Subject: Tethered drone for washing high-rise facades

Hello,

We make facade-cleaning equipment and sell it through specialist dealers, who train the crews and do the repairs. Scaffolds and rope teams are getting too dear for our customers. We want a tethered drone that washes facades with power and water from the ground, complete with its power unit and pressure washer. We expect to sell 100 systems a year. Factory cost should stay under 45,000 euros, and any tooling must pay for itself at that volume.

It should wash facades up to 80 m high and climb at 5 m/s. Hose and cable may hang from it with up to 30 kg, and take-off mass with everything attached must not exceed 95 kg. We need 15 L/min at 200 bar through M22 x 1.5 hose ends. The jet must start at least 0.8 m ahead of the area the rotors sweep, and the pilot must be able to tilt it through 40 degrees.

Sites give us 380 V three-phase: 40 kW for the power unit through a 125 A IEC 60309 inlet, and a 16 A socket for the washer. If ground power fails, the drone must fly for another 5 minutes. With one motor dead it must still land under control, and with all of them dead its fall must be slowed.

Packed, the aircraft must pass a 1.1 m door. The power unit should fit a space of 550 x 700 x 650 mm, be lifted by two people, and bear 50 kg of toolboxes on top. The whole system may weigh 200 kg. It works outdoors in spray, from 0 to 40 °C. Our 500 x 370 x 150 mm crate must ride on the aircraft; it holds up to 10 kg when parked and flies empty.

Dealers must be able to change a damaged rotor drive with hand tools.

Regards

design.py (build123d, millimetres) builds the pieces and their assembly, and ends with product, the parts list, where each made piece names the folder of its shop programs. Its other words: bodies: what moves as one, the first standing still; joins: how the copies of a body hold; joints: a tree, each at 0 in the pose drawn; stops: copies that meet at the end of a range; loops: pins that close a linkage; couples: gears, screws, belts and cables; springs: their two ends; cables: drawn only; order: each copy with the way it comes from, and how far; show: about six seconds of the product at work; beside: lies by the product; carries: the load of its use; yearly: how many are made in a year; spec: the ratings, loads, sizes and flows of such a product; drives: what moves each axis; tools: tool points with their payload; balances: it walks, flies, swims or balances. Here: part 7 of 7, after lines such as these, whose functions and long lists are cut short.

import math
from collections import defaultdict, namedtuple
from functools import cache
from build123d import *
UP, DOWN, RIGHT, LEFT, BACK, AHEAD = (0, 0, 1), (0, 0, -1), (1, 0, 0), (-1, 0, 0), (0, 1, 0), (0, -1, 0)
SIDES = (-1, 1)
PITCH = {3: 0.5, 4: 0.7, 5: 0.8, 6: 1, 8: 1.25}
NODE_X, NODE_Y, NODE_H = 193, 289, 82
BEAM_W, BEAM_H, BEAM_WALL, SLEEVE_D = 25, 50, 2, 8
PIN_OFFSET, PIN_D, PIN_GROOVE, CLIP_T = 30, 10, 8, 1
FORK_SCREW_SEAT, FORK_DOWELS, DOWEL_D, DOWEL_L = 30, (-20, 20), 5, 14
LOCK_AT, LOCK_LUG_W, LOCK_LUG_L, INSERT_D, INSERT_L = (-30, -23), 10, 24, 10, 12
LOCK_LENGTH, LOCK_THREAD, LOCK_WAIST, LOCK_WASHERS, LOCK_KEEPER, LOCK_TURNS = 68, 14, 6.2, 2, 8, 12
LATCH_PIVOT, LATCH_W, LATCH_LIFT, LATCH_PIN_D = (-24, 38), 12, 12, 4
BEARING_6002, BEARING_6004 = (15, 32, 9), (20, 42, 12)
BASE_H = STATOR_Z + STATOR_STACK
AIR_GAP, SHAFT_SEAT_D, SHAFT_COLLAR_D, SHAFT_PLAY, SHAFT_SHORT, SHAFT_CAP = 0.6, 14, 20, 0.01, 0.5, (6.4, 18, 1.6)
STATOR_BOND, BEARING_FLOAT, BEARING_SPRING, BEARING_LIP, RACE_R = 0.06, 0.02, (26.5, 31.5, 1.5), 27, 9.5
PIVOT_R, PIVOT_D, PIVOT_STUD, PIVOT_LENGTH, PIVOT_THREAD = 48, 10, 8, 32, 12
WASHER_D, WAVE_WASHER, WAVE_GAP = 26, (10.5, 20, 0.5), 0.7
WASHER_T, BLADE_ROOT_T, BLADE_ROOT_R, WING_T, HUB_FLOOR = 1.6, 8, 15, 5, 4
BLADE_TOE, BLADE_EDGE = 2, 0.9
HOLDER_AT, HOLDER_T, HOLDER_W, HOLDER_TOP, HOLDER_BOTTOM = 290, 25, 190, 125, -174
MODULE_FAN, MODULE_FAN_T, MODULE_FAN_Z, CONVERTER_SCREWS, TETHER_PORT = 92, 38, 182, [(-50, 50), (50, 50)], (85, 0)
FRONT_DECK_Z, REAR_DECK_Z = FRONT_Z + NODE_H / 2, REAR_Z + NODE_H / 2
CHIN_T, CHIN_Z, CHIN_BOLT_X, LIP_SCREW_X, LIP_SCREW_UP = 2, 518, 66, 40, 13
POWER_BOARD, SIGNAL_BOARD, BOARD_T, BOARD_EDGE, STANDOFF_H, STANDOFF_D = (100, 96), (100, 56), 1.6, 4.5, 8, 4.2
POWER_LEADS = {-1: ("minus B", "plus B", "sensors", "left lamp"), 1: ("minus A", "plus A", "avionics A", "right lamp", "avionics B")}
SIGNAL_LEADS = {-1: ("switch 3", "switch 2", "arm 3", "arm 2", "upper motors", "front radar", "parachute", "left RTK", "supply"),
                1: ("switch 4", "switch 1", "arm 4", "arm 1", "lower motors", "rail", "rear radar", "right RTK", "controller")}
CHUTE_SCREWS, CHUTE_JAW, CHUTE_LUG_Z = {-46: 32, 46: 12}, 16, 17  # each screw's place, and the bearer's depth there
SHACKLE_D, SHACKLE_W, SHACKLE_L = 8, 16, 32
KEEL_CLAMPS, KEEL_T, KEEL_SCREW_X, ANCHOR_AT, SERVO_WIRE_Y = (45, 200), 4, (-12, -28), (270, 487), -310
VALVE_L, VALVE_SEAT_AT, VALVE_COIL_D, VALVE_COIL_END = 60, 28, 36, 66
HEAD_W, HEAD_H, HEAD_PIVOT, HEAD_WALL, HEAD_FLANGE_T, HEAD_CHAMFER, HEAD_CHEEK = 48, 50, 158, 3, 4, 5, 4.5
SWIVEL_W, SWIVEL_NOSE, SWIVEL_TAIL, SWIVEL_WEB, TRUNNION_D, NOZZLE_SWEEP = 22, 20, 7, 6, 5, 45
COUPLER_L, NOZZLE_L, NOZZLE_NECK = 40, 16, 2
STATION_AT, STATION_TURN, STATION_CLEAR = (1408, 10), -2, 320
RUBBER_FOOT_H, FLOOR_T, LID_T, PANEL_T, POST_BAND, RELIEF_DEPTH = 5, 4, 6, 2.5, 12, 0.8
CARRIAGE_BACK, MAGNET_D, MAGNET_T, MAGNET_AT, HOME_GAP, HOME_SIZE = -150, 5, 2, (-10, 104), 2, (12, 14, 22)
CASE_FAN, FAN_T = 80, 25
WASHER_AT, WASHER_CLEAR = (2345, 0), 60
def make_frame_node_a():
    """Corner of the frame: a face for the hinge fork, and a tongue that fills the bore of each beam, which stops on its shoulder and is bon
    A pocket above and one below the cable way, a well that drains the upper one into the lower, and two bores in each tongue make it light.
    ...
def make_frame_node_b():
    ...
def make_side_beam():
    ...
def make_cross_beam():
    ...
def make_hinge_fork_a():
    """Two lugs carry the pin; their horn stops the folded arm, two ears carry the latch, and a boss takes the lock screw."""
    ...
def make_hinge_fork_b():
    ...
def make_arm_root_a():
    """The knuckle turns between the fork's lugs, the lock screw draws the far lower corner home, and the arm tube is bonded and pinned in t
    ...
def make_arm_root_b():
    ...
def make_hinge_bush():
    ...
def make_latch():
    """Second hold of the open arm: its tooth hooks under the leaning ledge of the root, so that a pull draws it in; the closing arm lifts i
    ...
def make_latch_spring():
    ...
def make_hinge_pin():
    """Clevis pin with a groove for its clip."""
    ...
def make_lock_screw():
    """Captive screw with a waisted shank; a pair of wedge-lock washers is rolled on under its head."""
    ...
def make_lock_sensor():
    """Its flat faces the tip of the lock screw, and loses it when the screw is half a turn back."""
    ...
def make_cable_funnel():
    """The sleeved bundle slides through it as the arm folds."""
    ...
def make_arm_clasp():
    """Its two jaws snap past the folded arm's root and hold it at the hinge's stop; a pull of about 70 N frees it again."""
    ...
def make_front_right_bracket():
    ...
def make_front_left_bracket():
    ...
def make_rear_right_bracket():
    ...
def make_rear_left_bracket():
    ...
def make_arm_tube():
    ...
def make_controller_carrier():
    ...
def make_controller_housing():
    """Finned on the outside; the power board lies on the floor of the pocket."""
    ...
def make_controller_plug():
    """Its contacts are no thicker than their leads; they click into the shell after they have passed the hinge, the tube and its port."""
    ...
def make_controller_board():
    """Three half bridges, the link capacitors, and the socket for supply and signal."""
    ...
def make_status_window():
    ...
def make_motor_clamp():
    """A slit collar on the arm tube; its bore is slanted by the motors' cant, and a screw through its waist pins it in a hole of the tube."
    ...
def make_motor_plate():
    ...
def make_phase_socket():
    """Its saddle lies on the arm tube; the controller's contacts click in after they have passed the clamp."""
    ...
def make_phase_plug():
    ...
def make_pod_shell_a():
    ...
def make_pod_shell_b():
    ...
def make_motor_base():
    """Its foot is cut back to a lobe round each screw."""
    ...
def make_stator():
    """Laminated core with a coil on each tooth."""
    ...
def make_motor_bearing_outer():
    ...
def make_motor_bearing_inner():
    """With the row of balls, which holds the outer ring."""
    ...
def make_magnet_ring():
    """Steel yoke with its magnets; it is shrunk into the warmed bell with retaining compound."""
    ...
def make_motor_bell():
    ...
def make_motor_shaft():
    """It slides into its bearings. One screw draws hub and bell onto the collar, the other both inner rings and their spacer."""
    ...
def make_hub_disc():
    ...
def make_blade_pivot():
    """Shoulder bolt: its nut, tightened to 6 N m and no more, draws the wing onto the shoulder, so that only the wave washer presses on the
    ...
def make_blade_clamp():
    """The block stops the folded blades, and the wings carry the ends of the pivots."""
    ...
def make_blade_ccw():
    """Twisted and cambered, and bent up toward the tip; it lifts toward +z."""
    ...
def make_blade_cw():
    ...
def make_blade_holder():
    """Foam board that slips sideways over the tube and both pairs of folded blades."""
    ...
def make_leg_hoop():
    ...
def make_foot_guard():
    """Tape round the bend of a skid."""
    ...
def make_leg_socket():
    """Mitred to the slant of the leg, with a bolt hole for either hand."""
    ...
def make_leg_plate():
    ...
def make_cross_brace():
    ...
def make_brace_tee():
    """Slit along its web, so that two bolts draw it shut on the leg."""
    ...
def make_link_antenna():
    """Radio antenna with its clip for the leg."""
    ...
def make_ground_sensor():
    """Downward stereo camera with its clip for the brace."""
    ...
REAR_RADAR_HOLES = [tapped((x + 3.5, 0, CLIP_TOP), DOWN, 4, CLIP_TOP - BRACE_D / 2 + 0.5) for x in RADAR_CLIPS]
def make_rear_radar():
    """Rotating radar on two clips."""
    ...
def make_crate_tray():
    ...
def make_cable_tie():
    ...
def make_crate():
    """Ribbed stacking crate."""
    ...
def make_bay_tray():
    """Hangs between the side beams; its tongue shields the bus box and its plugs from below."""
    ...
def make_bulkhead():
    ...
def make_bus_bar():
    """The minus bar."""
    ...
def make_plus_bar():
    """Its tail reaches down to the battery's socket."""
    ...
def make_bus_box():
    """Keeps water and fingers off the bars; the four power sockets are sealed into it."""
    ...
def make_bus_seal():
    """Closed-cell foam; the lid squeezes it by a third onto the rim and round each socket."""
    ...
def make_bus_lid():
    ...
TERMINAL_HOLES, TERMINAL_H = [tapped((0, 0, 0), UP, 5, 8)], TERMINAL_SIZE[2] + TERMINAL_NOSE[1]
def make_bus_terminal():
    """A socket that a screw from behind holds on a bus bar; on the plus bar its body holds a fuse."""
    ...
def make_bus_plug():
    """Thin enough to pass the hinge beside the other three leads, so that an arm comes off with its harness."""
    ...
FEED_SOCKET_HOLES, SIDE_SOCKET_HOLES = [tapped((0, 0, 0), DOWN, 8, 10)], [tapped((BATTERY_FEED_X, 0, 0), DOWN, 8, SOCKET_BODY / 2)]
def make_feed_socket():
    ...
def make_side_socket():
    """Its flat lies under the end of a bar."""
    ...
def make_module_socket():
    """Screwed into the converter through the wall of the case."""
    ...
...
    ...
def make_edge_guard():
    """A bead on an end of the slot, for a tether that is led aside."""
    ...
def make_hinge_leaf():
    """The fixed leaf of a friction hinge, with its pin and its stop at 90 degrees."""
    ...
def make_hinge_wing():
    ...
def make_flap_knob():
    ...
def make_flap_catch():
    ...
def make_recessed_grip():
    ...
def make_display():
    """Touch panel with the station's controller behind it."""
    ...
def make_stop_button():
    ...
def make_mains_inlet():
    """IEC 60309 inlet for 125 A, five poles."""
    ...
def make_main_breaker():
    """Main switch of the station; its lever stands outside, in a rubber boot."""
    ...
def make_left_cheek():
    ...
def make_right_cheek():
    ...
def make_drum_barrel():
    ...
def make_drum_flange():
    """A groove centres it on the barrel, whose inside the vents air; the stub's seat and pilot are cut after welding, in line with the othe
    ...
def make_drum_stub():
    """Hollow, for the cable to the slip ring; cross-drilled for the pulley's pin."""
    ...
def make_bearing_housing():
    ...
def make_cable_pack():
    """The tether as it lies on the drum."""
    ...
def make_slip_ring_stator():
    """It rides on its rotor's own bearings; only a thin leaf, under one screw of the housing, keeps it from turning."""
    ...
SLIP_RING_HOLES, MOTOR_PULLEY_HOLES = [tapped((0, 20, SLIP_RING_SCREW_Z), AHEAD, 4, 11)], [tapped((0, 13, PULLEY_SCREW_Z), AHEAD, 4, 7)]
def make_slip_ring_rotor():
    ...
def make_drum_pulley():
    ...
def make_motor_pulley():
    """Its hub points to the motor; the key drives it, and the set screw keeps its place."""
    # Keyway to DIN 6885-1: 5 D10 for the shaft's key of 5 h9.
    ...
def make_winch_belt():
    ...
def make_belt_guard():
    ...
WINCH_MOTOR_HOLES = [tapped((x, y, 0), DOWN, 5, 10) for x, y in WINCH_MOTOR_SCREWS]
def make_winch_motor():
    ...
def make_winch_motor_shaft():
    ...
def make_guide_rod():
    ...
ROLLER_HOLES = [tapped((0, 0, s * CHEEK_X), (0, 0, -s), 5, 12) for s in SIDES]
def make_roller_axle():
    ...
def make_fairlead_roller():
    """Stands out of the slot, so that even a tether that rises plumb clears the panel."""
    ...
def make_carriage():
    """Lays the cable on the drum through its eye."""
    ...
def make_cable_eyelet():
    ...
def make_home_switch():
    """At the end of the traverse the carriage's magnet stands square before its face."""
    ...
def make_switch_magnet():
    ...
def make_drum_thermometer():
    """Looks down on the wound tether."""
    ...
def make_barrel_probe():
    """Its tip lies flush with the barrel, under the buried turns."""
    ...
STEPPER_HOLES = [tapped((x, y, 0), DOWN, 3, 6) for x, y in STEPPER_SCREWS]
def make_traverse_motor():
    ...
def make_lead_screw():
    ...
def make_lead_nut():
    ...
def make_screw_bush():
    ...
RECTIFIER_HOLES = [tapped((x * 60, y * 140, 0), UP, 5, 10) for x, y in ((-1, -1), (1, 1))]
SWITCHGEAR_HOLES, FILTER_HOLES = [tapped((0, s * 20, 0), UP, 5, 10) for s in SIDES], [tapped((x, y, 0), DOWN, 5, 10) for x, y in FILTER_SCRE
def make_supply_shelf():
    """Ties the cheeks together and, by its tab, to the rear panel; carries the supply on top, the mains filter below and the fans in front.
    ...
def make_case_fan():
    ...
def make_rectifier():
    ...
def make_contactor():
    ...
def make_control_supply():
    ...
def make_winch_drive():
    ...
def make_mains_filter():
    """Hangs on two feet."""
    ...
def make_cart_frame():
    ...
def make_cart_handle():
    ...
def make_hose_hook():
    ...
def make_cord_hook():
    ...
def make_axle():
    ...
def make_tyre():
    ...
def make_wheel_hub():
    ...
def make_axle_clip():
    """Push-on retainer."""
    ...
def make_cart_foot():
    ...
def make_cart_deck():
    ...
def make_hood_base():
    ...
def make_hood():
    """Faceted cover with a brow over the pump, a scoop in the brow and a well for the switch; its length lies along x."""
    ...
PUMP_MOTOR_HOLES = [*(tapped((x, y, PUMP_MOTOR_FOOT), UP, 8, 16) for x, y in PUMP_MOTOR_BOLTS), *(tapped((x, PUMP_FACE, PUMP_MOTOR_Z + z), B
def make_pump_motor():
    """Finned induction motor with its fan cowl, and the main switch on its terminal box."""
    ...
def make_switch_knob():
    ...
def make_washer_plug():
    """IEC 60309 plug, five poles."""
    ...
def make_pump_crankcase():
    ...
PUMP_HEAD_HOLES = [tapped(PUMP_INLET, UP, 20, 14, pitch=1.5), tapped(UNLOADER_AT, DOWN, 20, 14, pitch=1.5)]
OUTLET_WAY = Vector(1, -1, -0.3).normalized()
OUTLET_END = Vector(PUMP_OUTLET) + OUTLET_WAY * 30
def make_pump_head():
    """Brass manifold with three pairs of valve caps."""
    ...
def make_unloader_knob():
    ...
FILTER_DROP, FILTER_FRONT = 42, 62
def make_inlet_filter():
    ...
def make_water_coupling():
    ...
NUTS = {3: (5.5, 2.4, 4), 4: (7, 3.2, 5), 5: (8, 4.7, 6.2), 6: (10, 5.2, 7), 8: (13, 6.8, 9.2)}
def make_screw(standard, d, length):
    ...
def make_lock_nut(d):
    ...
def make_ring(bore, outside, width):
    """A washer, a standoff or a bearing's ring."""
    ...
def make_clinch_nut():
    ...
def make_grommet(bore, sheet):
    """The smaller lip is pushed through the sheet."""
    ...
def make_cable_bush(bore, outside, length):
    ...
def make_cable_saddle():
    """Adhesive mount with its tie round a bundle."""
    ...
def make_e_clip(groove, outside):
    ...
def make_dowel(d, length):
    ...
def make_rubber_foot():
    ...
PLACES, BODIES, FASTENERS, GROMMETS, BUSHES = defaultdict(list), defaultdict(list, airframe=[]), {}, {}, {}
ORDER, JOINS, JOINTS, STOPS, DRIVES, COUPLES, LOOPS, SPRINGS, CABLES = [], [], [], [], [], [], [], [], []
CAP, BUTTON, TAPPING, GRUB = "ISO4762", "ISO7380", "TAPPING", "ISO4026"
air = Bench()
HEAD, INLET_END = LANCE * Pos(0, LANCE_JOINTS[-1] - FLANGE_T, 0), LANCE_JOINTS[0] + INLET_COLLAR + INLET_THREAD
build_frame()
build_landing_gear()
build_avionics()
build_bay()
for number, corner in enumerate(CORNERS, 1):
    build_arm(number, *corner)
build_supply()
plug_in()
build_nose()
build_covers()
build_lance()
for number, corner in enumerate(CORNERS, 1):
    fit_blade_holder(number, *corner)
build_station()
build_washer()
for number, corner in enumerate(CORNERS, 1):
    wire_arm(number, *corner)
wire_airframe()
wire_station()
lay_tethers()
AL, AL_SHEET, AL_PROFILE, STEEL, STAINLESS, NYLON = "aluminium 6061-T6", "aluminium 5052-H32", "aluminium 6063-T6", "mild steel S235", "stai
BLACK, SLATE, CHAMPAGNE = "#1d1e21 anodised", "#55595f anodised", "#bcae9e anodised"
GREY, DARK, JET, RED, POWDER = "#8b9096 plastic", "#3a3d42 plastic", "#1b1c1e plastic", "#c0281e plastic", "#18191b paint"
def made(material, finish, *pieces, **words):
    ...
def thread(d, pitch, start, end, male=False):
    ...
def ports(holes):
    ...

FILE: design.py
def bought(name, finish, grams, material=None, threads=None, **words):
    return {"bought": name, "finish": finish, "grams": grams, **({"material": material} if material else {}), **({"threads": threads} if threads else {}), **words}


def carbon_tube(size, finish, grams):
    return bought(f"roll-wrapped carbon fibre tube {size}, cut to order", finish, grams, "carbon fibre")


MOTOR_KIT, GIMBAL, SERVO = "frameless outrunner motor 10033, 48 rpm/V, 58 V 4 kW", "one-axis gimbal motor with pilot camera, 12 V 4 W", "waterproof geared mini servo 12 V 1.2 N m"
WINCH_SERVO, TRAVERSE_SET = "servo motor 60 mm, 400 V 400 W, with encoder and brake", "NEMA 17 stepper motor 24 V with Tr8x8 lead screw and nut"
SLIP_RING, FLAP_HINGE, PUMP, WHEEL = "through-bore slip ring 1000 V 60 A with two signal rings and fibre joint", "friction torque hinge 44 mm with 90 degree stop", "triplex plunger pump 15 L/min 20 MPa", "solid rubber wheel 250 x 50"
ROLLER, BATTERY = "conveyor roller 30 x 330 on ball bearings", "lithium battery 14S 52.2 V 30 Ah with protection and thermistor"
MOTOR_BEARING, DRUM_BEARING = "sealed stainless ball bearing 6002-2RS C4, 15 x 32 x 9", "sealed stainless ball bearing 6004-2RS, 20 x 42 x 12"
SHACKLE, TETHER_SOCKET = "D shackle 8 mm with socket-head pin, 30 kN breaking load", "hybrid connector 1000 V 60 A with fibre, keyed, with O-ring spigot, IP68"
PHASE_PLUG = "sealed three-pole connector 100 A, keyed and latched, with tube saddle"
RADAR, LAMP, FLAT_JET = "phased-array radar 24 V 18 W", "twin LED lamp 12 V 10 W", "25 degree flat jet nozzle with 1/4 inch quick plug"

PIECES = {
    **made(AL, BLACK, "Frame node A", "Frame node B", "Hinge fork A", "Hinge fork B", "Arm root A", "Arm root B", "Controller housing", "Motor clamp", "Motor plate",
           "Motor base", "Motor bell", "Hub disc", "Blade clamp", "Leg socket", "Leg plate", "Cross brace", "Head flange", "Keel bearer", "Tray gusset", "Parachute bearer"),
    **made(AL_PROFILE, BLACK, "Side beam", "Cross beam", "Controller carrier", "Leg hoop", "Collar half"),
    **made(AL_SHEET, BLACK, "Crate tray", "Bay tray", "Bulkhead", "Front deck", "Rear deck", "Avionics tray", "Lance keel", "Station base"),
    **made(AL_PROFILE, SLATE, "Module case"), **made(AL_SHEET, SLATE, "Module end"),
    **made("phosphor bronze", "bronze", "Hinge bush", "Rod bush"), **made("stainless steel 304", "stainless steel", "Latch spring", "Push rod"),
    **made(STAINLESS, "stainless steel", "Motor shaft", "Guide rod", "Drum stub"), **made("stainless steel 420", "stainless steel", "Blade pivot"),
    **made(STAINLESS, "stainless steel", "Lance inlet", threads=[thread(HOSE_THREAD, HOSE_PITCH, (0, 0, INLET_COLLAR + INLET_THREAD), (0, 0, INLET_COLLAR + 4), True)]),
    **made(NYLON, DARK, "Pod shell A", "Pod shell B"), **made("foam", "#1b1c1e rubber", "Blade holder"),
    **made("ASA", GREY, "Nose cover", "Chin cover", "Rear cover"), **made("ASA", DARK, "Cheek cap"), **made("ASA", "#25282c plastic", "Brace tee", "Head right", "Head left", "Belt guard"),
    **made("ASA", JET, "Front right bracket", "Front left bracket", "Rear right bracket", "Rear left bracket"), **made("ASA", "#bcae9e plastic", "Vent hood"),
    **made("ABS V0", JET, "Bus box", "Bus lid", "Power cover", "Signal cover"), **made("foam", "#1b1c1e rubber", "Bus seal", "Power seal", "Signal seal", "Lid seal"),
    **made("copper", "copper", "Bus bar", "Plus bar"), **made("FR4", "green", "Power board", "Signal board"), **made("aluminium 7075-T6", BLACK, "Nozzle swivel", "Latch"),
    **made(AL_SHEET, CHAMPAGNE, "Station lid", "Front panel", "Side panel", "Rear panel", "Cable flap"), **made(AL_PROFILE, CHAMPAGNE, "Corner post"),
    **made(AL_PROFILE, "aluminium", "Panel cleat", "Drum barrel"), **made(AL_SHEET, "aluminium", "Left cheek", "Right cheek", "Supply shelf", "Drum flange"),
    **made(AL, "aluminium", "Bearing housing"), **made("PA6", "#d8d8d4 plastic", "Carriage"),
    **made(STEEL, POWDER, "Cart frame", "Cart handle", "Hose hook", "Cord hook", "Axle", "Cart deck", "Hood base"), **made("ASA", "#66747f plastic", "Hood"),

    "Arm tube": carbon_tube("50 x 46", "#d81e3c paint", 360),
    "Lance root tube": carbon_tube("30 x 26", DARK, 215), "Lance middle tube": carbon_tube("30 x 26", DARK, 250), "Lance front tube": carbon_tube("30 x 26", DARK, 170),
    "Lance ferrule": carbon_tube("26 x 22, ground to telescope", DARK, 37),
    **{f"Blade {way}": bought(f"carbon fibre folding propeller blade 54 x 15, {way}", "#38393a plastic", 190, "carbon fibre") for way in ("CCW", "CW")},
    "Lock insert": bought("threaded insert M8, outside M10 x 1.25, 12 long", "stainless steel", 3, "stainless steel",
                          [thread(8, PITCH[8], (0, 0, 0), (0, 0, INSERT_L)), thread(INSERT_D, PITCH[8], (0, 0, 0), (0, 0, INSERT_L), True)]),
    "Switch magnet": {"bought": f"MAGNET {MAGNET_D}x{MAGNET_T}"}, "Cable saddle": bought("adhesive cable tie mount with tie", JET, 3, "PA6"),
    "Arm clasp": bought("snap clip for tube 55, polyurethane 95 Shore A, 30 wide", "black rubber", 55, "rubber PU"),
    "Hinge pin": bought("grooved clevis pin 10 x 70", "stainless steel", 47, "stainless steel"),
    "Beam sleeve": bought("spacer sleeve 8 x 5.3 x 23", "aluminium", 2, "aluminium"),
    "Lock sensor": bought("side-sensing inductive switch 8 mm, 24 V, PNP, normally open, IP67", "stainless steel", 6), "Home switch": bought("Hall switch 24 V, 5 mT", JET, 5),
    "Lock screw": bought("captive screw M8 x 68 with wedge-lock washers, A4-80", "stainless steel", 27, "stainless steel", [thread(8, PITCH[8], (0, 0, LOCK_THREAD - LOCK_LENGTH), (0, 0, -LOCK_LENGTH), True)]),
    "Cable funnel": bought("smooth cable bush 23 x 30 x 21", JET, 6, "PA6"),
    "Stator": bought(MOTOR_KIT, "copper", 900), "Magnet ring": bought(MOTOR_KIT, "steel", 320),
    "Bearing spacer": bought("ground bearing spacer 15.1 x 19 x 29", "aluminium", 8, "aluminium"), "Shaft cap": bought("large washer ISO 7093 M6", "stainless steel", 3, "stainless steel"),
    "Bearing spring": bought("wave spring washer for bearing 6002, 26.5 x 31.5, 3 free, 100 N at 1.5", "stainless steel", 1, "stainless spring steel 301"),
    "Phase socket": bought(PHASE_PLUG, JET, 22), "Phase plug": bought(PHASE_PLUG, JET, 18),
    "Controller board": bought("potted sensorless speed controller board 58 V 120 A, with opto-isolated PWM input and keyed socket", "#1c5a34 plastic", 85),
    "Controller plug": bought("keyed plug 2 x 100 A and 6 signal poles, with click-in crimp contacts", JET, 8),
    "Status window": bought("polycarbonate window with three lenses", "#d5d8da plastic", 1, "PC"),
    "Front foot guard": bought("white adhesive guard tape 1 mm", "white plastic", 20, flexible=True), "Rear foot guard": bought("black adhesive guard tape 1 mm", JET, 20, flexible=True),
    "Link antenna": bought("2.4 and 5.8 GHz antenna with tube clip", JET, 55),
    "Ground sensor": bought("downward stereo camera 12 V with tube clip", JET, 60),
    "Rear radar": bought("rotating radar 24 V 14 W with twin tube clip", "#77838f plastic", 650, threads=ports(REAR_RADAR_HOLES)),
    "Cable tie": bought("cable tie 5 x 200", JET, 2, "PA6"), "Crate": bought("stacking crate 500 x 370 x 150 with drain holes", "#0a78d2 plastic", 1100, "PP"),
    "Bus terminal": bought("bolt-on socket 7 mm, 120 A, IP67, M5, keyed for minus", JET, 18, threads=ports(TERMINAL_HOLES)),
    "Arm fuse": bought("bolt-on socket 7 mm with fuse 80 V 100 A, IP67, M5, keyed for plus", RED, 22, threads=ports(TERMINAL_HOLES)),
    "Bus fuse": bought("bolt-on socket 7 mm with fuse 80 V 10 A, IP67, M5, keyed for plus", RED, 20, threads=ports(TERMINAL_HOLES)),
    "Bus plug": bought("latching single-pole plug 7 mm, 120 A, IP67", JET, 11),
    **{piece: bought("latching right-angle plug 14 mm for 70 mm2, 500 A, 800 A for 60 s, IP67", JET, 85) for piece in ("Battery plug", "Power plug")},
    "Feed socket": bought("panel socket 14 mm, 500 A, IP67, M8", JET, 45, threads=ports(FEED_SOCKET_HOLES)),
    "Side socket": bought("panel socket 14 mm with bar flat, 500 A, 800 A for 60 s, IP67, M8", JET, 60, threads=ports(SIDE_SOCKET_HOLES)),
    "Module socket": bought("screw-in socket 14 mm, 500 A, IP67, M12", JET, 70, threads=[thread(12, 1.75, (0, 0, 0), (0, 0, -14), True)]),
    "Battery switch": bought("battery switch 80 V 400 A, 800 A for 60 s, with ideal diode, precharge, 20 A charger, 600 A fuse and an enable output, IP67", BLACK, 340, threads=ports(ISOLATOR_HOLES)),
    "Tether switch": bought("solid-state switch 80 V 500 A with ideal diode, 500 A fuse and an enable input, IP67", BLACK, 320, threads=ports(TETHER_SWITCH_HOLES)),
    **{f"Cable gland {count}": bought(f"split cable entry insert for {count} leads of 2.5 and 3, IP66, with strain relief", "black rubber", count / 2, "rubber EPDM") for count in (4, 5, 9)},
    "Water valve": bought("normally closed solenoid valve 25 MPa, 24 V 12 W, M22 x 1.5, IP67", "stainless steel", 480, "stainless steel",
                          [thread(HOSE_THREAD, HOSE_PITCH, (0, 0, -11), (0, 0, 0)), thread(HOSE_THREAD, HOSE_PITCH, (0, 0, VALVE_L), (0, 0, VALVE_L - 14), True)]),
    "Connector rail": bought("signal connector rail", JET, 160, threads=ports(RAIL_HOLES)),
    "Converter": bought("potted isolated DC/DC converter 1000 V to 58 V, 25 kW, IP67, with tunnel heat sink, soft start, a 48 V 3 A fan output and a switched 24 V output", "aluminium", 7600, threads=ports(CONVERTER_HOLES)),
    "Module fan": bought("fan 92 x 38, 48 V 50 W, 85 L/s, 700 Pa, IP68", JET, 260, threads=ports(fan_holes(MODULE_FAN, MODULE_FAN_T))),
    "Tether socket": bought(TETHER_SOCKET, JET, 120), "Socket seal": bought(TETHER_SOCKET, "black rubber", 0.3, "rubber EPDM"),
    "Battery": bought(BATTERY, "#a9adb1 plastic", 8860, threads=ports(BATTERY_HOLES)), "Battery handle": bought(BATTERY, JET, 80),
    "Gap pad": bought("self-adhesive thermal gap pad 84 x 38 x 7, ultra-soft, insulating, 3 W/mK", "#9fb4c7 rubber", 65, "silicone"),
    "Twin lamp": bought(LAMP, "#303236 plastic", 30), "Lamp lens": bought(LAMP, "chrome", 1),
    "Stereo camera": bought("camera module 5 V", JET, 14),
    "Radar base": bought(RADAR, "#566068 plastic", 520, threads=ports(RADAR_HOLES)), "Radome": bought(RADAR, "#8a949b plastic", 240),
    "Gimbal yoke": bought(GIMBAL, DARK, 80, threads=ports(GIMBAL_HOLES)), "Pilot camera": bought(GIMBAL, JET, 55),
    "Flight controller": bought("sealed flight controller with IMU, radio, two supply inputs, servo regulator and camera ports, 12 V 15 W, IP67", "aluminium", 220, threads=ports(CONTROLLER_HOLES)),
    "RTK antenna": bought("RTK receiver with antenna, CAN, 24 V 1 W", "#8a949b plastic", 75),
    "Parachute": bought("parachute 22 m2 in its case, with a two-leg aramid bridle of 25 kN and a trigger that has its own cell and crash sensor", "#9aa0a6 plastic", 1500, threads=ports(CHUTE_HOLES)),
    "Shackle bow": bought(SHACKLE, "stainless steel", 45, "stainless steel 316", [thread(SHACKLE_D, PITCH[SHACKLE_D], (-SHACKLE_W / 2, 0, 0), (-SHACKLE_W / 2 - SHACKLE_D, 0, 0))]),
    "Shackle pin": bought(SHACKLE, "stainless steel", 16, "stainless steel 316", [thread(SHACKLE_D, PITCH[SHACKLE_D], (0, 0, -SHACKLE_W - SHACKLE_D + 2), (0, 0, -SHACKLE_W - 2 * SHACKLE_D), True)]),
    "Tether anchor": bought("eye bolt M8", "stainless steel", 55, "stainless steel", [thread(8, PITCH[8], (0, 0, 0), (0, 0, -16), True)]),
    "Hose nut": bought("hose end M22 x 1.5 with O-ring spigot, 25 MPa", JET, 70, threads=[thread(HOSE_THREAD, HOSE_PITCH, (0, 0, -11), (0, 0, 0))]),
    "Nozzle servo": bought(SERVO, JET, 30, threads=ports(SERVO_HOLES)), "Servo horn": bought(SERVO, "aluminium", 3, threads=ports(HORN_HOLES)),
    "Quick coupler": bought("quick coupler 1/4 inch, M10 x 1, 25 MPa", "stainless steel", 55, "stainless steel", [thread(LINER_STUD_D, 1, (0, 0, 0), (0, 0, LINER_STUD_L - SWIVEL_WEB + 1.5))]),
    "Nozzle": bought(FLAT_JET, "stainless steel", 28, "stainless steel"), "Nozzle cap": bought(FLAT_JET, "#e8821e plastic", 4),
    "Liner end": bought("crimped hose end M10 x 1 with O-ring spigot, 25 MPa", "stainless steel", 22, "stainless steel", [thread(LINER_STUD_D, 1, (0, 0, 0), (0, 0, -LINER_STUD_L), True)]),
    "Hinge leaf": bought(FLAP_HINGE, "stainless steel", 18), "Hinge wing": bought(FLAP_HINGE, "stainless steel", 10),
    "Flap knob": bought("knob 16, M4", "stainless steel", 10, threads=[thread(4, PITCH[4], (0, 0, 0), (0, 0, -FLAP_KNOB_STUD), True)]),
    "Flap catch": bought("self-adhesive door catch", JET, 14), "Recessed grip": bought("recessed case handle", JET, 55),
    "Display": bought("touch panel 5 inch with controller, 24 V 6 W", "#c9ced2 plastic", 320),
    "Stop button": bought("emergency stop button with plate, two contacts", RED, 70),
    "Mains inlet": bought("IEC 60309 inlet 400 V 125 A, five poles", RED, 850),
    "Cable pack": bought("tether cable 1000 V, 2 x 2 mm2 silver-plated copper in FEP for 200 C, with polyimide-coated fibre and aramid, 6 mm, 110 m", "black rubber", 5660),
    "Barrel probe": bought("Pt100 probe 6 x 14, to 200 C", "stainless steel", 4),
    "Slip ring stator": bought(SLIP_RING, "aluminium", 330), "Slip ring rotor": bought(SLIP_RING, "brass", 180, threads=ports(SLIP_RING_HOLES)),
    "Drum pulley": bought("timing pulley HTD 5M-15, 80 teeth", "aluminium", 410, "aluminium"), "Motor pulley": bought("timing pulley HTD 5M-15, 20 teeth, flanged, bore 14 with keyway", "aluminium", 35, "aluminium", ports(MOTOR_PULLEY_HOLES)),
    "Winch belt": bought("toothed belt HTD 670-5M-15", "black rubber", 38, "rubber"),
    "Winch motor": bought(WINCH_SERVO, POWDER, 1650, threads=ports(WINCH_MOTOR_HOLES)), "Winch motor shaft": bought(WINCH_SERVO, "steel", 95),
    "Traverse motor": bought(TRAVERSE_SET, POWDER, 330, threads=ports(STEPPER_HOLES)), "Lead screw": bought(TRAVERSE_SET, "stainless steel", 140), "Lead nut": bought(TRAVERSE_SET, "brass", 13),
    "Roller axle": bought(ROLLER, "stainless steel", 110, threads=ports(ROLLER_HOLES)), "Fairlead roller": bought(ROLLER, JET, 130),
    "Cable eyelet": bought("ceramic eyelet 8 x 14 x 24", "#d8d8d4 plastic", 9, "ceramic"),
    "Screw bush": bought("flanged bronze bush 8 x 12", "bronze", 5, "sintered bronze"),
    "Case fan": bought("fan 80 x 25, 24 V 9 W, IP55", JET, 90, threads=ports(fan_holes(CASE_FAN))),
    "Rectifier": bought("isolated rectifier module 380 V to 1000 V, 20 kW, with insulation monitor", "zinc steel", 7000, threads=ports(RECTIFIER_HOLES)),
    "Main breaker": bought("four-pole breaker 400 V 80 A with 30 mA type B residual current trip, IP65 front", "#6d7176 plastic", 560, threads=ports(BREAKER_HOLES)),
    "Contactor": bought("contactor 400 V 80 A, coil 24 V", "#6d7176 plastic", 900, threads=ports(SWITCHGEAR_HOLES)),
    "Mains filter": bought("three-phase filter 80 A", "zinc steel", 2000, threads=ports(FILTER_HOLES)),
    "Control supply": bought("power supply 400 V to 24 V 90 W", "#6d7176 plastic", 330, threads=ports(SWITCHGEAR_HOLES)),
    "Drum thermometer": bought("self-adhesive infrared thermometer 24 V, 0 to 150 C", JET, 25),
    "Edge guard": bought("edge guard bead 7 for sheet 2.5", "#bcae9e plastic", 3, "PA6"),
    "Winch drive": bought("servo drive 400 V 400 W with input fuses, a fused outlet, safe stop, stepper and brake outputs", JET, 800, threads=ports(SWITCHGEAR_HOLES)),
    "Wheel hub": bought(WHEEL, "#6c767c plastic", 380), "Tyre": bought(WHEEL, "black rubber", 850, "rubber"),
    "Axle clip": bought("push-on retaining clip 16", "zinc steel", 2, "spring steel"), "Cart foot": bought("saddle foot for tube 25", JET, 12, "PA6"),
    "Pump motor": bought("induction motor 380 V 5.5 kW with motor protection switch and cord gland", "#2a2c2f paint", 29000, threads=ports(PUMP_MOTOR_HOLES)),
    "Washer plug": bought("IEC 60309 plug 400 V 16 A, five poles", RED, 160),
    "Switch knob": bought("push-on knob for a rotary switch", "#e3cf3a plastic", 30, "ABS"),
    "Pump crankcase": bought(PUMP, "aluminium", 4200),
    "Pump head": bought(PUMP, "brass", 2600, threads=[*ports(PUMP_HEAD_HOLES), thread(HOSE_THREAD, HOSE_PITCH, OUTLET_END, OUTLET_END - OUTLET_WAY * 14, True)]),
    "Unloader knob": bought("unloader valve 20 MPa, M20 x 1.5", "#e8cf2a plastic", 330, threads=[thread(20, 1.5, (0, 0, 0), (0, 0, -12), True)]),
    "Inlet filter": bought("water filter, M20 x 1.5", "#8f9498 plastic", 140, threads=[thread(20, 1.5, (0, 0, 0), (0, 0, 12), True), thread(26, 1.8, (0, -FILTER_FRONT, -FILTER_DROP), (0, 12 - FILTER_FRONT, -FILTER_DROP))]),
    "Water coupling": bought("garden hose coupling G3/4", JET, 25, threads=[thread(26, 1.8, (0, 0, 0), (0, 0, -11), True)]),

    "Motor bearing outer": bought(MOTOR_BEARING, "stainless steel", 20, "stainless steel"), "Motor bearing inner": bought(MOTOR_BEARING, "stainless steel", 10, "stainless steel"),
    "Drum bearing outer": bought(DRUM_BEARING, "stainless steel", 46, "stainless steel"), "Drum bearing inner": bought(DRUM_BEARING, "stainless steel", 22, "stainless steel"),
    "Pin clip": {"bought": "DIN6799 8"}, "Fork dowel": {"bought": f"ISO2338 {DOWEL_D}x{DOWEL_L}"},
    "Blade washer": bought("acetal thrust washer 10.2 x 26 x 1.6", "#d8d8d4 plastic", 1, "acetal (POM)"),
    "Wave washer": {"bought": f"DIN137 M{PIVOT_D} A2"},
    "Latch pin": {"bought": "ISO2338 4x24"}, "Trunnion pin": {"bought": "ISO2338 5x14"}, "Pulley pin": {"bought": "ISO2338 5x30"},
    "Clinch nut": {"bought": "CLINCH M5"}, "Standoff": {"bought": f"STANDOFF M3x{STANDOFF_H}"}, "Rubber foot": {"bought": f"FOOT 20x{RUBBER_FOOT_H}"},
    **{piece: bought(f"open grommet {bore} for sheet {sheet}", "black rubber", 2, "rubber EPDM") for piece, (bore, sheet) in GROMMETS.items()},
    **{piece: bought(f"cable bush {bore} x {outside} x {length}", "black rubber", round(length * (outside ** 2 - bore ** 2) / 1100, 1), "rubber EPDM") for piece, (bore, outside, length) in BUSHES.items()},
    **{f"Lock nut M{d}": {"bought": f"ISO10511 M{d}x{PITCH[d]} A2"} for d in NUTS},
    **{piece: {"bought": f"{standard} {'' if standard == TAPPING else 'M'}{d}x{length} A2"} for piece, (standard, d, length) in FASTENERS.items()},
}


def copies(piece, shape):
    return [place * shape for place in PLACES[piece]]


if __name__ == "__main__":
    assembly = Compound(children=[
        *copies("Cross beam", make_cross_beam()),  # Cross beam
        *copies("Frame node B", make_frame_node_b()),  # Frame node B
        *copies("Frame node A", make_frame_node_a()),  # Frame node A
        *copies("Side beam", make_side_beam()),  # Side beam
        *copies("Leg hoop", make_leg_hoop()),  # Leg hoop
        *copies("Front foot guard", make_foot_guard()),  # Front foot guard
        *copies("Brace tee", make_brace_tee()),  # Brace tee
        *copies("Rear foot guard", make_foot_guard()),  # Rear foot guard
        *copies("Link antenna", make_link_antenna()),  # Link antenna
        *copies("Cross brace", make_cross_brace()),  # Cross brace
        *copies("Ground sensor", make_ground_sensor()),  # Ground sensor
        *copies("Rear radar", make_rear_radar()),  # Rear radar
        *copies("Leg socket", make_leg_socket()),  # Leg socket
        *copies("Leg plate", make_leg_plate()),  # Leg plate
        *copies("Crate tray", make_crate_tray()),  # Crate tray
        *copies("Cable tie", make_cable_tie()),  # Cable tie
        *copies("Crate", make_crate()),  # Crate
        *copies("Bay tray", make_bay_tray()),  # Bay tray
        *copies("Bulkhead", make_bulkhead()),  # Bulkhead
        *copies("Connector rail", make_connector_rail()),  # Connector rail
        *copies("Bus bar", make_bus_bar()),  # Bus bar
        *copies("Plus bar", make_plus_bar()),  # Plus bar
        *copies("Bus box", make_bus_box()),  # Bus box
        *copies("Bus seal", make_bus_seal()),  # Bus seal
        *copies("Bus lid", make_bus_lid()),  # Bus lid
        *copies("Arm fuse", make_bus_terminal()),  # Arm fuse
        *copies("Bus plug", make_bus_plug()),  # Bus plug
        *copies("Feed socket", make_feed_socket()),  # Feed socket
        *copies("Side socket", make_side_socket()),  # Side socket
        *copies("Module socket", make_module_socket()),  # Module socket
        *copies("Power plug", make_power_plug()),  # Power plug
        *copies("Battery switch", make_battery_switch()),  # Battery switch
        *copies("Bus terminal", make_bus_terminal()),  # Bus terminal
        *copies("Bus fuse", make_bus_terminal()),  # Bus fuse
        *copies("Beam sleeve", make_ring(5.3, SLEEVE_D, BEAM_W - BEAM_WALL)),  # Beam sleeve
        *copies("Cable saddle", make_cable_saddle()),  # Cable saddle
        *copies("Front right bracket", make_front_right_bracket()),  # Front right bracket
        *copies("Front left bracket", make_front_left_bracket()),  # Front left bracket
        *copies("Rear right bracket", make_rear_right_bracket()),  # Rear right bracket
        *copies("Rear left bracket", make_rear_left_bracket()),  # Rear left bracket
        *copies("Arm clasp", make_arm_clasp()),  # Arm clasp
        *copies("Keel bearer", make_keel_bearer()),  # Keel bearer
        *copies("Lance keel", make_lance_keel()),  # Lance keel
        *copies("Tether anchor", make_tether_anchor()),  # Tether anchor
        *copies("Hinge fork A", make_hinge_fork_a()),  # Hinge fork A
        *copies("Fork dowel", make_dowel(DOWEL_D, DOWEL_L)),  # Fork dowel
        *copies("Lock sensor", make_lock_sensor()),  # Lock sensor
        *copies("Lock screw", make_lock_screw()),  # Lock screw
        *copies("Cable funnel", make_cable_funnel()),  # Cable funnel
        *copies("Lock insert", make_ring(8, INSERT_D, INSERT_L)),  # Lock insert
        *copies("Arm root A", make_arm_root_a()),  # Arm root A
        *copies("Hinge bush", make_hinge_bush()),  # Hinge bush
        *copies("Switch magnet", make_switch_magnet()),  # Switch magnet
        *copies("Arm tube", make_arm_tube()),  # Arm tube
        *copies("Controller carrier", make_controller_carrier()),  # Controller carrier
        *copies("Controller housing", make_controller_housing()),  # Controller housing
        *copies("Controller board", make_controller_board()),  # Controller board
        *copies("Controller plug", make_controller_plug()),  # Controller plug
        *copies("Status window", make_status_window()),  # Status window
        *copies("Motor clamp", make_motor_clamp()),  # Motor clamp
        *copies("Phase socket", make_phase_socket()),  # Phase socket
        *copies("Phase plug", make_phase_plug()),  # Phase plug
        *copies("Motor base", make_motor_base()),  # Motor base
        *copies("Motor bearing outer", make_motor_bearing_outer()),  # Motor bearing outer
        *copies("Motor bearing inner", make_motor_bearing_inner()),  # Motor bearing inner
        *copies("Stator", make_stator()),  # Stator
        *copies("Motor bell", make_motor_bell()),  # Motor bell
        *copies("Motor shaft", make_motor_shaft()),  # Motor shaft
        *copies("Magnet ring", make_magnet_ring()),  # Magnet ring
        *copies("Bearing spacer", make_ring(BEARING_6002[0] + 0.1, 19, BASE_H - 2 * BEARING_6002[2])),  # Bearing spacer
        *copies("Bearing spring", make_ring(*BEARING_SPRING)),  # Bearing spring
        *copies("Shaft cap", make_ring(*SHAFT_CAP)),  # Shaft cap
        *copies("Motor plate", make_motor_plate()),  # Motor plate
        *copies("Pod shell A", make_pod_shell_a()),  # Pod shell A
        *copies("Pod shell B", make_pod_shell_b()),  # Pod shell B
        *copies("Hub disc", make_hub_disc()),  # Hub disc
        *copies("Blade pivot", make_blade_pivot()),  # Blade pivot
        *copies("Blade washer", make_ring(PIVOT_D + 0.2, WASHER_D, WASHER_T)),  # Blade washer
        *copies("Wave washer", make_ring(*WAVE_WASHER)),  # Wave washer
        *copies("Blade CW", make_blade_cw()),  # Blade CW
        *copies("Blade clamp", make_blade_clamp()),  # Blade clamp
        *copies("Blade CCW", make_blade_ccw()),  # Blade CCW
        *copies("Hinge pin", make_hinge_pin()),  # Hinge pin
        *copies("Pin clip", make_e_clip(PIN_GROOVE, 16)),  # Pin clip
        *copies("Latch spring", make_latch_spring()),  # Latch spring
        *copies("Latch", make_latch()),  # Latch
        *copies("Latch pin", make_dowel(LATCH_PIN_D, 2 * LATCH_W)),  # Latch pin
        *copies("Hinge fork B", make_hinge_fork_b()),  # Hinge fork B
        *copies("Arm root B", make_arm_root_b()),  # Arm root B

        *copies("Avionics tray", make_avionics_tray()),  # Avionics tray
        *copies("Standoff", make_ring(3, STANDOFF_D, STANDOFF_H)),  # Standoff
        *copies("Power board", make_power_board()),  # Power board
        *copies("Gap pad", make_gap_pad()),  # Gap pad
        *copies("Power seal", make_power_seal()),  # Power seal
        *copies("Power cover", make_power_cover()),  # Power cover
        *copies("Cable gland 5", make_gland(POWER_LEADS[1])),  # Cable gland 5
        *copies("Cable gland 4", make_gland(POWER_LEADS[-1])),  # Cable gland 4
        *copies("Tray gusset", make_tray_gusset()),  # Tray gusset
        *copies("Gimbal yoke", make_gimbal_yoke()),  # Gimbal yoke
        *copies("Pilot camera", make_pilot_camera()),  # Pilot camera
        *copies("Flight controller", make_flight_controller()),  # Flight controller
        *copies("Front deck", make_front_deck()),  # Front deck
        *copies("Signal board", make_signal_board()),  # Signal board
        *copies("Signal seal", make_signal_seal()),  # Signal seal
        *copies("Signal cover", make_signal_cover()),  # Signal cover
        *copies("Cable gland 9", make_gland(SIGNAL_LEADS[1])),  # Cable gland 9
        *copies("Radar base", make_radar_base()),  # Radar base
        *copies("Radome", make_radome()),  # Radome
        *copies("Nose cover", make_nose_cover()),  # Nose cover
        *copies("Twin lamp", make_twin_lamp()),  # Twin lamp
        *copies("Lamp lens", make_lamp_lens()),  # Lamp lens
        *copies("Stereo camera", make_stereo_camera()),  # Stereo camera
        *copies("Chin cover", make_chin_cover()),  # Chin cover
        *copies("Cheek cap", make_cheek_cap()),  # Cheek cap
        *copies("Rear deck", make_rear_deck()),  # Rear deck
        *copies("RTK antenna", make_rtk_antenna()),  # RTK antenna
        *copies("Parachute", make_parachute()),  # Parachute
        *copies("Parachute bearer", make_parachute_bearer()),  # Parachute bearer
        *copies("Shackle bow", make_shackle_bow()),  # Shackle bow
        *copies("Shackle pin", make_screw(BUTTON, SHACKLE_D, SHACKLE_W + 2 * SHACKLE_D)),  # Shackle pin
        *copies("Rear cover", make_rear_cover()),  # Rear cover
        *copies("Lance root tube", make_lance_root_tube()),  # Lance root tube
        *copies("Lance inlet", make_lance_inlet()),  # Lance inlet
        *copies("Liner end", make_liner_end()),  # Liner end
        *copies("Collar half", make_collar_half()),  # Collar half
        *copies("Lance ferrule", make_lance_ferrule()),  # Lance ferrule
        *copies("Lance middle tube", make_lance_middle_tube()),  # Lance middle tube
        *copies("Lance front tube", make_lance_front_tube()),  # Lance front tube
        *copies("Head flange", make_head_flange()),  # Head flange
        *copies("Head left", make_head_left()),  # Head left
        *copies("Nozzle servo", make_nozzle_servo()),  # Nozzle servo
        *copies("Servo horn", make_servo_horn()),  # Servo horn
        *copies("Nozzle swivel", make_nozzle_swivel()),  # Nozzle swivel
        *copies("Trunnion pin", make_dowel(TRUNNION_D, 14)),  # Trunnion pin
        *copies("Quick coupler", make_quick_coupler()),  # Quick coupler
        *copies("Nozzle", make_nozzle()),  # Nozzle
        *copies("Nozzle cap", make_nozzle_cap()),  # Nozzle cap
        *copies("Push rod", make_push_rod()),  # Push rod
        *copies("Rod bush", make_rod_bush()),  # Rod bush
        *copies("Head right", make_head_right()),  # Head right
        *copies("Hose nut", make_hose_nut()),  # Hose nut
        *copies("Water valve", make_water_valve()),  # Water valve
        *copies("Module case", make_module_case()),  # Module case
        *copies("Converter", make_converter()),  # Converter
        *copies("Module end", make_module_end()),  # Module end
        *copies("Module fan", make_module_fan()),  # Module fan
        *copies("Tether socket", make_tether_socket()),  # Tether socket
        *copies("Socket seal", make_socket_seal()),  # Socket seal
        *copies("Tether switch", make_tether_switch()),  # Tether switch
        *copies("Battery", make_battery()),  # Battery
        *copies("Battery handle", make_battery_handle()),  # Battery handle
        *copies("Battery plug", make_power_plug()),  # Battery plug
        *copies("Blade holder", make_blade_holder()),  # Blade holder
        *copies("Station base", make_station_base()),  # Station base
        *copies("Rubber foot", make_rubber_foot()),  # Rubber foot
        *copies("Left cheek", make_left_cheek()),  # Left cheek
        *copies("Clinch nut", make_clinch_nut()),  # Clinch nut
        *copies("Home switch", make_home_switch()),  # Home switch
        *copies("Winch motor", make_winch_motor()),  # Winch motor
        *copies("Winch motor shaft", make_winch_motor_shaft()),  # Winch motor shaft
        *copies("Traverse motor", make_traverse_motor()),  # Traverse motor
        *copies("Lead screw", make_lead_screw()),  # Lead screw
        *copies("Lead nut", make_lead_nut()),  # Lead nut
        *copies("Guide rod", make_guide_rod()),  # Guide rod
        *copies("Roller axle", make_roller_axle()),  # Roller axle
        *copies("Fairlead roller", make_fairlead_roller()),  # Fairlead roller
        *copies("Carriage", make_carriage()),  # Carriage
        *copies("Cable eyelet", make_cable_eyelet()),  # Cable eyelet
        *copies("Drum barrel", make_drum_barrel()),  # Drum barrel
        *copies("Drum flange", make_drum_flange()),  # Drum flange
        *copies("Drum stub", make_drum_stub()),  # Drum stub
        *copies("Cable pack", make_cable_pack()),  # Cable pack
        *copies("Barrel probe", make_barrel_probe()),  # Barrel probe
        *copies("Right cheek", make_right_cheek()),  # Right cheek
        *copies("Screw bush", make_screw_bush()),  # Screw bush
        *copies("Bearing housing", make_bearing_housing()),  # Bearing housing
        *copies("Drum bearing outer", make_ring(27.6, *BEARING_6004[1:])),  # Drum bearing outer
        *copies("Drum bearing inner", make_ring(BEARING_6004[0], 27, BEARING_6004[2])),  # Drum bearing inner
        *copies("Slip ring stator", make_slip_ring_stator()),  # Slip ring stator
        *copies("Slip ring rotor", make_slip_ring_rotor()),  # Slip ring rotor
        *copies("Drum pulley", make_drum_pulley()),  # Drum pulley
        *copies("Pulley pin", make_dowel(5, 30)),  # Pulley pin
        *copies("Motor pulley", make_motor_pulley()),  # Motor pulley
        *copies("Winch belt", make_winch_belt()),  # Winch belt
        *copies("Belt guard", make_belt_guard()),  # Belt guard
        *copies("Supply shelf", make_supply_shelf()),  # Supply shelf
        *copies("Case fan", make_case_fan()),  # Case fan
        *copies("Rectifier", make_rectifier()),  # Rectifier
        *copies("Contactor", make_contactor()),  # Contactor
        *copies("Control supply", make_control_supply()),  # Control supply
        *copies("Drum thermometer", make_drum_thermometer()),  # Drum thermometer
        *copies("Mains filter", make_mains_filter()),  # Mains filter
        *copies("Winch drive", make_winch_drive()),  # Winch drive
        *copies("Corner post", make_corner_post()),  # Corner post
        *copies("Panel cleat", make_panel_cleat()),  # Panel cleat
        *copies("Station lid", make_station_lid()),  # Station lid
        *copies("Display", make_display()),  # Display
        *copies("Front panel", make_front_panel()),  # Front panel
        *copies("Flap catch", make_flap_catch()),  # Flap catch
        *copies("Edge guard", make_edge_guard()),  # Edge guard
        *copies("Hinge leaf", make_hinge_leaf()),  # Hinge leaf
        *copies("Hinge wing", make_hinge_wing()),  # Hinge wing
        *copies("Cable flap", make_cable_flap()),  # Cable flap
        *copies("Flap knob", make_flap_knob()),  # Flap knob
        *copies("Side panel", make_side_panel()),  # Side panel
        *copies("Recessed grip", make_recessed_grip()),  # Recessed grip
        *copies("Rear panel", make_rear_panel()),  # Rear panel
        *copies("Vent hood", make_vent_hood()),  # Vent hood
        *copies("Lid seal", make_lid_seal()),  # Lid seal
        *copies("Stop button", make_stop_button()),  # Stop button
        *copies("Mains inlet", make_mains_inlet()),  # Mains inlet
        *copies("Main breaker", make_main_breaker()),  # Main breaker
        *copies("Cart frame", make_cart_frame()),  # Cart frame
        *copies("Axle", make_axle()),  # Axle
        *copies("Cart deck", make_cart_deck()),  # Cart deck
        *copies("Cart foot", make_cart_foot()),  # Cart foot
        *copies("Axle clip", make_axle_clip()),  # Axle clip
        *copies("Wheel hub", make_wheel_hub()),  # Wheel hub
        *copies("Tyre", make_tyre()),  # Tyre
        *copies("Hood base", make_hood_base()),  # Hood base
        *copies("Pump motor", make_pump_motor()),  # Pump motor
        *copies("Pump crankcase", make_pump_crankcase()),  # Pump crankcase
        *copies("Pump head", make_pump_head()),  # Pump head
        *copies("Hood", make_hood()),  # Hood
        *copies("Switch knob", make_switch_knob()),  # Switch knob
        *copies("Unloader knob", make_unloader_knob()),  # Unloader knob
        *copies("Inlet filter", make_inlet_filter()),  # Inlet filter
        *copies("Water coupling", make_water_coupling()),  # Water coupling
        *copies("Cart handle", make_cart_handle()),  # Cart handle
        *copies("Hose hook", make_hose_hook()),  # Hose hook
        *copies("Cord hook", make_cord_hook()),  # Cord hook
        *copies("Washer plug", make_washer_plug()),  # Washer plug
        *copies("Button screw M3x10", make_screw(*FASTENERS["Button screw M3x10"])),  # Button screw M3x10
        *copies("Button screw M3x30", make_screw(*FASTENERS["Button screw M3x30"])),  # Button screw M3x30
        *copies("Button screw M3x6", make_screw(*FASTENERS["Button screw M3x6"])),  # Button screw M3x6
        *copies("Button screw M3x8", make_screw(*FASTENERS["Button screw M3x8"])),  # Button screw M3x8
        *copies("Button screw M4x10", make_screw(*FASTENERS["Button screw M4x10"])),  # Button screw M4x10
        *copies("Button screw M4x12", make_screw(*FASTENERS["Button screw M4x12"])),  # Button screw M4x12
        *copies("Button screw M4x25", make_screw(*FASTENERS["Button screw M4x25"])),  # Button screw M4x25
        *copies("Button screw M4x35", make_screw(*FASTENERS["Button screw M4x35"])),  # Button screw M4x35
        *copies("Button screw M4x6", make_screw(*FASTENERS["Button screw M4x6"])),  # Button screw M4x6
        *copies("Button screw M4x8", make_screw(*FASTENERS["Button screw M4x8"])),  # Button screw M4x8
        *copies("Button screw M5x10", make_screw(*FASTENERS["Button screw M5x10"])),  # Button screw M5x10
        *copies("Button screw M5x12", make_screw(*FASTENERS["Button screw M5x12"])),  # Button screw M5x12
        *copies("Button screw M5x16", make_screw(*FASTENERS["Button screw M5x16"])),  # Button screw M5x16
        *copies("Button screw M5x35", make_screw(*FASTENERS["Button screw M5x35"])),  # Button screw M5x35
        *copies("Button screw M5x40", make_screw(*FASTENERS["Button screw M5x40"])),  # Button screw M5x40
        *copies("Button screw M5x45", make_screw(*FASTENERS["Button screw M5x45"])),  # Button screw M5x45
        *copies("Button screw M5x6", make_screw(*FASTENERS["Button screw M5x6"])),  # Button screw M5x6
        *copies("Button screw M5x8", make_screw(*FASTENERS["Button screw M5x8"])),  # Button screw M5x8
        *copies("Button screw M6x12", make_screw(*FASTENERS["Button screw M6x12"])),  # Button screw M6x12
        *copies("Button screw M6x16", make_screw(*FASTENERS["Button screw M6x16"])),  # Button screw M6x16
        *copies("Button screw M6x35", make_screw(*FASTENERS["Button screw M6x35"])),  # Button screw M6x35
        *copies("Button screw M8x12", make_screw(*FASTENERS["Button screw M8x12"])),  # Button screw M8x12
        *copies("Cable bush 12x71", make_cable_bush(*BUSHES["Cable bush 12x71"])),  # Cable bush 12x71
        *copies("Cable bush 12x6", make_cable_bush(*BUSHES["Cable bush 12x6"])),  # Cable bush 12x6
        *copies("Cable bush 16x8", make_cable_bush(*BUSHES["Cable bush 16x8"])),  # Cable bush 16x8
        *copies("Cable bush 19x39", make_cable_bush(*BUSHES["Cable bush 19x39"])),  # Cable bush 19x39
        *copies("Cable bush 24x90", make_cable_bush(*BUSHES["Cable bush 24x90"])),  # Cable bush 24x90
        *copies("Cable bush 7x3", make_cable_bush(*BUSHES["Cable bush 7x3"])),  # Cable bush 7x3
        *copies("Cap screw M3x25", make_screw(*FASTENERS["Cap screw M3x25"])),  # Cap screw M3x25
        *copies("Cap screw M4x10", make_screw(*FASTENERS["Cap screw M4x10"])),  # Cap screw M4x10
        *copies("Cap screw M5x12", make_screw(*FASTENERS["Cap screw M5x12"])),  # Cap screw M5x12
        *copies("Cap screw M5x16", make_screw(*FASTENERS["Cap screw M5x16"])),  # Cap screw M5x16
        *copies("Cap screw M5x20", make_screw(*FASTENERS["Cap screw M5x20"])),  # Cap screw M5x20
        *copies("Cap screw M5x25", make_screw(*FASTENERS["Cap screw M5x25"])),  # Cap screw M5x25
        *copies("Cap screw M5x45", make_screw(*FASTENERS["Cap screw M5x45"])),  # Cap screw M5x45
        *copies("Cap screw M6x12", make_screw(*FASTENERS["Cap screw M6x12"])),  # Cap screw M6x12
        *copies("Cap screw M6x14", make_screw(*FASTENERS["Cap screw M6x14"])),  # Cap screw M6x14
        *copies("Cap screw M6x16", make_screw(*FASTENERS["Cap screw M6x16"])),  # Cap screw M6x16
        *copies("Cap screw M6x25", make_screw(*FASTENERS["Cap screw M6x25"])),  # Cap screw M6x25
        *copies("Cap screw M6x30", make_screw(*FASTENERS["Cap screw M6x30"])),  # Cap screw M6x30
        *copies("Cap screw M8x16", make_screw(*FASTENERS["Cap screw M8x16"])),  # Cap screw M8x16
        *copies("Cap screw M8x25", make_screw(*FASTENERS["Cap screw M8x25"])),  # Cap screw M8x25
        *copies("Grommet 10x2", make_grommet(*GROMMETS["Grommet 10x2"])),  # Grommet 10x2
        *copies("Grommet 16x3", make_grommet(*GROMMETS["Grommet 16x3"])),  # Grommet 16x3
        *copies("Grommet 22x3", make_grommet(*GROMMETS["Grommet 22x3"])),  # Grommet 22x3
        *copies("Grommet 26x3", make_grommet(*GROMMETS["Grommet 26x3"])),  # Grommet 26x3
        *copies("Grommet 32x3", make_grommet(*GROMMETS["Grommet 32x3"])),  # Grommet 32x3
        *copies("Lock nut M3", make_lock_nut(3)),  # Lock nut M3
        *copies("Lock nut M4", make_lock_nut(4)),  # Lock nut M4
        *copies("Lock nut M5", make_lock_nut(5)),  # Lock nut M5
        *copies("Lock nut M6", make_lock_nut(6)),  # Lock nut M6
        *copies("Lock nut M8", make_lock_nut(8)),  # Lock nut M8
        *copies("Set screw M4x6", make_screw(*FASTENERS["Set screw M4x6"])),  # Set screw M4x6
        *copies("Set screw M4x8", make_screw(*FASTENERS["Set screw M4x8"])),  # Set screw M4x8
        *copies("Tapping screw 3.5x13", make_screw(*FASTENERS["Tapping screw 3.5x13"])),  # Tapping screw 3.5x13
        *copies("Tapping screw 3.5x16", make_screw(*FASTENERS["Tapping screw 3.5x16"])),  # Tapping screw 3.5x16
    ])

BLADE_JOINTS = [joint["name"] for joint in JOINTS if " blade " in joint["name"]]
ROTOR_JOINTS = [drive["joint"] for drive in DRIVES if "rotor" in drive["joint"]]


JET_REACH = SWIVEL_NOSE + COUPLER_L + NOZZLE_L


def on_jet(y):
    return air.at(HEAD).point((0, y - HEAD_PIVOT, 0))


def at_work(turns, nozzle, camera, drum, traverse):
    return {"move": {**dict.fromkeys(ROTOR_JOINTS, 360 * turns), "servo horn": nozzle, "camera tilt": camera, "winch drum": drum, "level wind": traverse}, "seconds": 1.3, "steady": True}


product = {
    "name": "Dual-tethered facade washing drone",
    "yearly": 100,
    "pieces": PIECES,
    "bodies": dict(BODIES),
    "joins": JOINS,
    "joints": JOINTS,
    "stops": STOPS,
    "loops": LOOPS,
    "couples": COUPLES,
    "springs": SPRINGS,
    "drives": DRIVES,
    "cables": CABLES,
    "order": ORDER,
    "balances": True,
    "beside": ["Station base-1", "Cart frame-1"],  # units of their own, which only the tethers tie to the aircraft
    "tools": [{"on": "Nozzle-1", "at": on_jet(-JET_REACH), "payload_kg": 0},
              {"on": "Tether anchor-1", "at": [KEEL_FACE + KEEL_T + 18, *ANCHOR_AT], "payload_kg": 30}],
    "carries": [{"on": ["Tether anchor-1"], "newtons": 300}],
    "show": [{"move": {"station": STATION_CLEAR, "washer": WASHER_CLEAR, **{f"holder {k}": HOLDER_W for k in range(1, 5)}}, "seconds": 0.7},
             {"move": dict.fromkeys(BLADE_JOINTS, 90 + BLADE_TOE), "seconds": 1.4},
             at_work(2, HORN_RANGE[1], 60, 360, 120), at_work(4, HORN_RANGE[0], 0, 720, -120), at_work(6, HORN_RANGE[1], 30, 1080, 0)],
    "spec": {"grams": 166800, "volts": 380, "watts": 40000, "mates": [["Lance inlet-1", "M22x1.5"]],
             "flows": [{"of": "water", "bar": 200, "in": on_jet(LINER_SEAT + LINER_TAIL - 2), "out": on_jet(2 - JET_REACH), "bore": 1.3}],
             "loads": [{"in": "Lance inlet-1", "bar": 200}, {"on": "Nozzle-1", "newtons": 50, "way": BACK},
                       # The parachute opens with 5 g on 95 kg.
                       *({"on": f"Parachute bearer-{k}", "newtons": 2350, "way": UP, "at": [s * CHIN_BOLT_X, NODE_Y, REAR_DECK_Z + CHUTE_LUG_Z]} for k, s in enumerate(SIDES, 1)),
                       *({"on": f"Hub disc-{k}", "newtons": 300, "way": UP} for k in (1, 5))]},
}
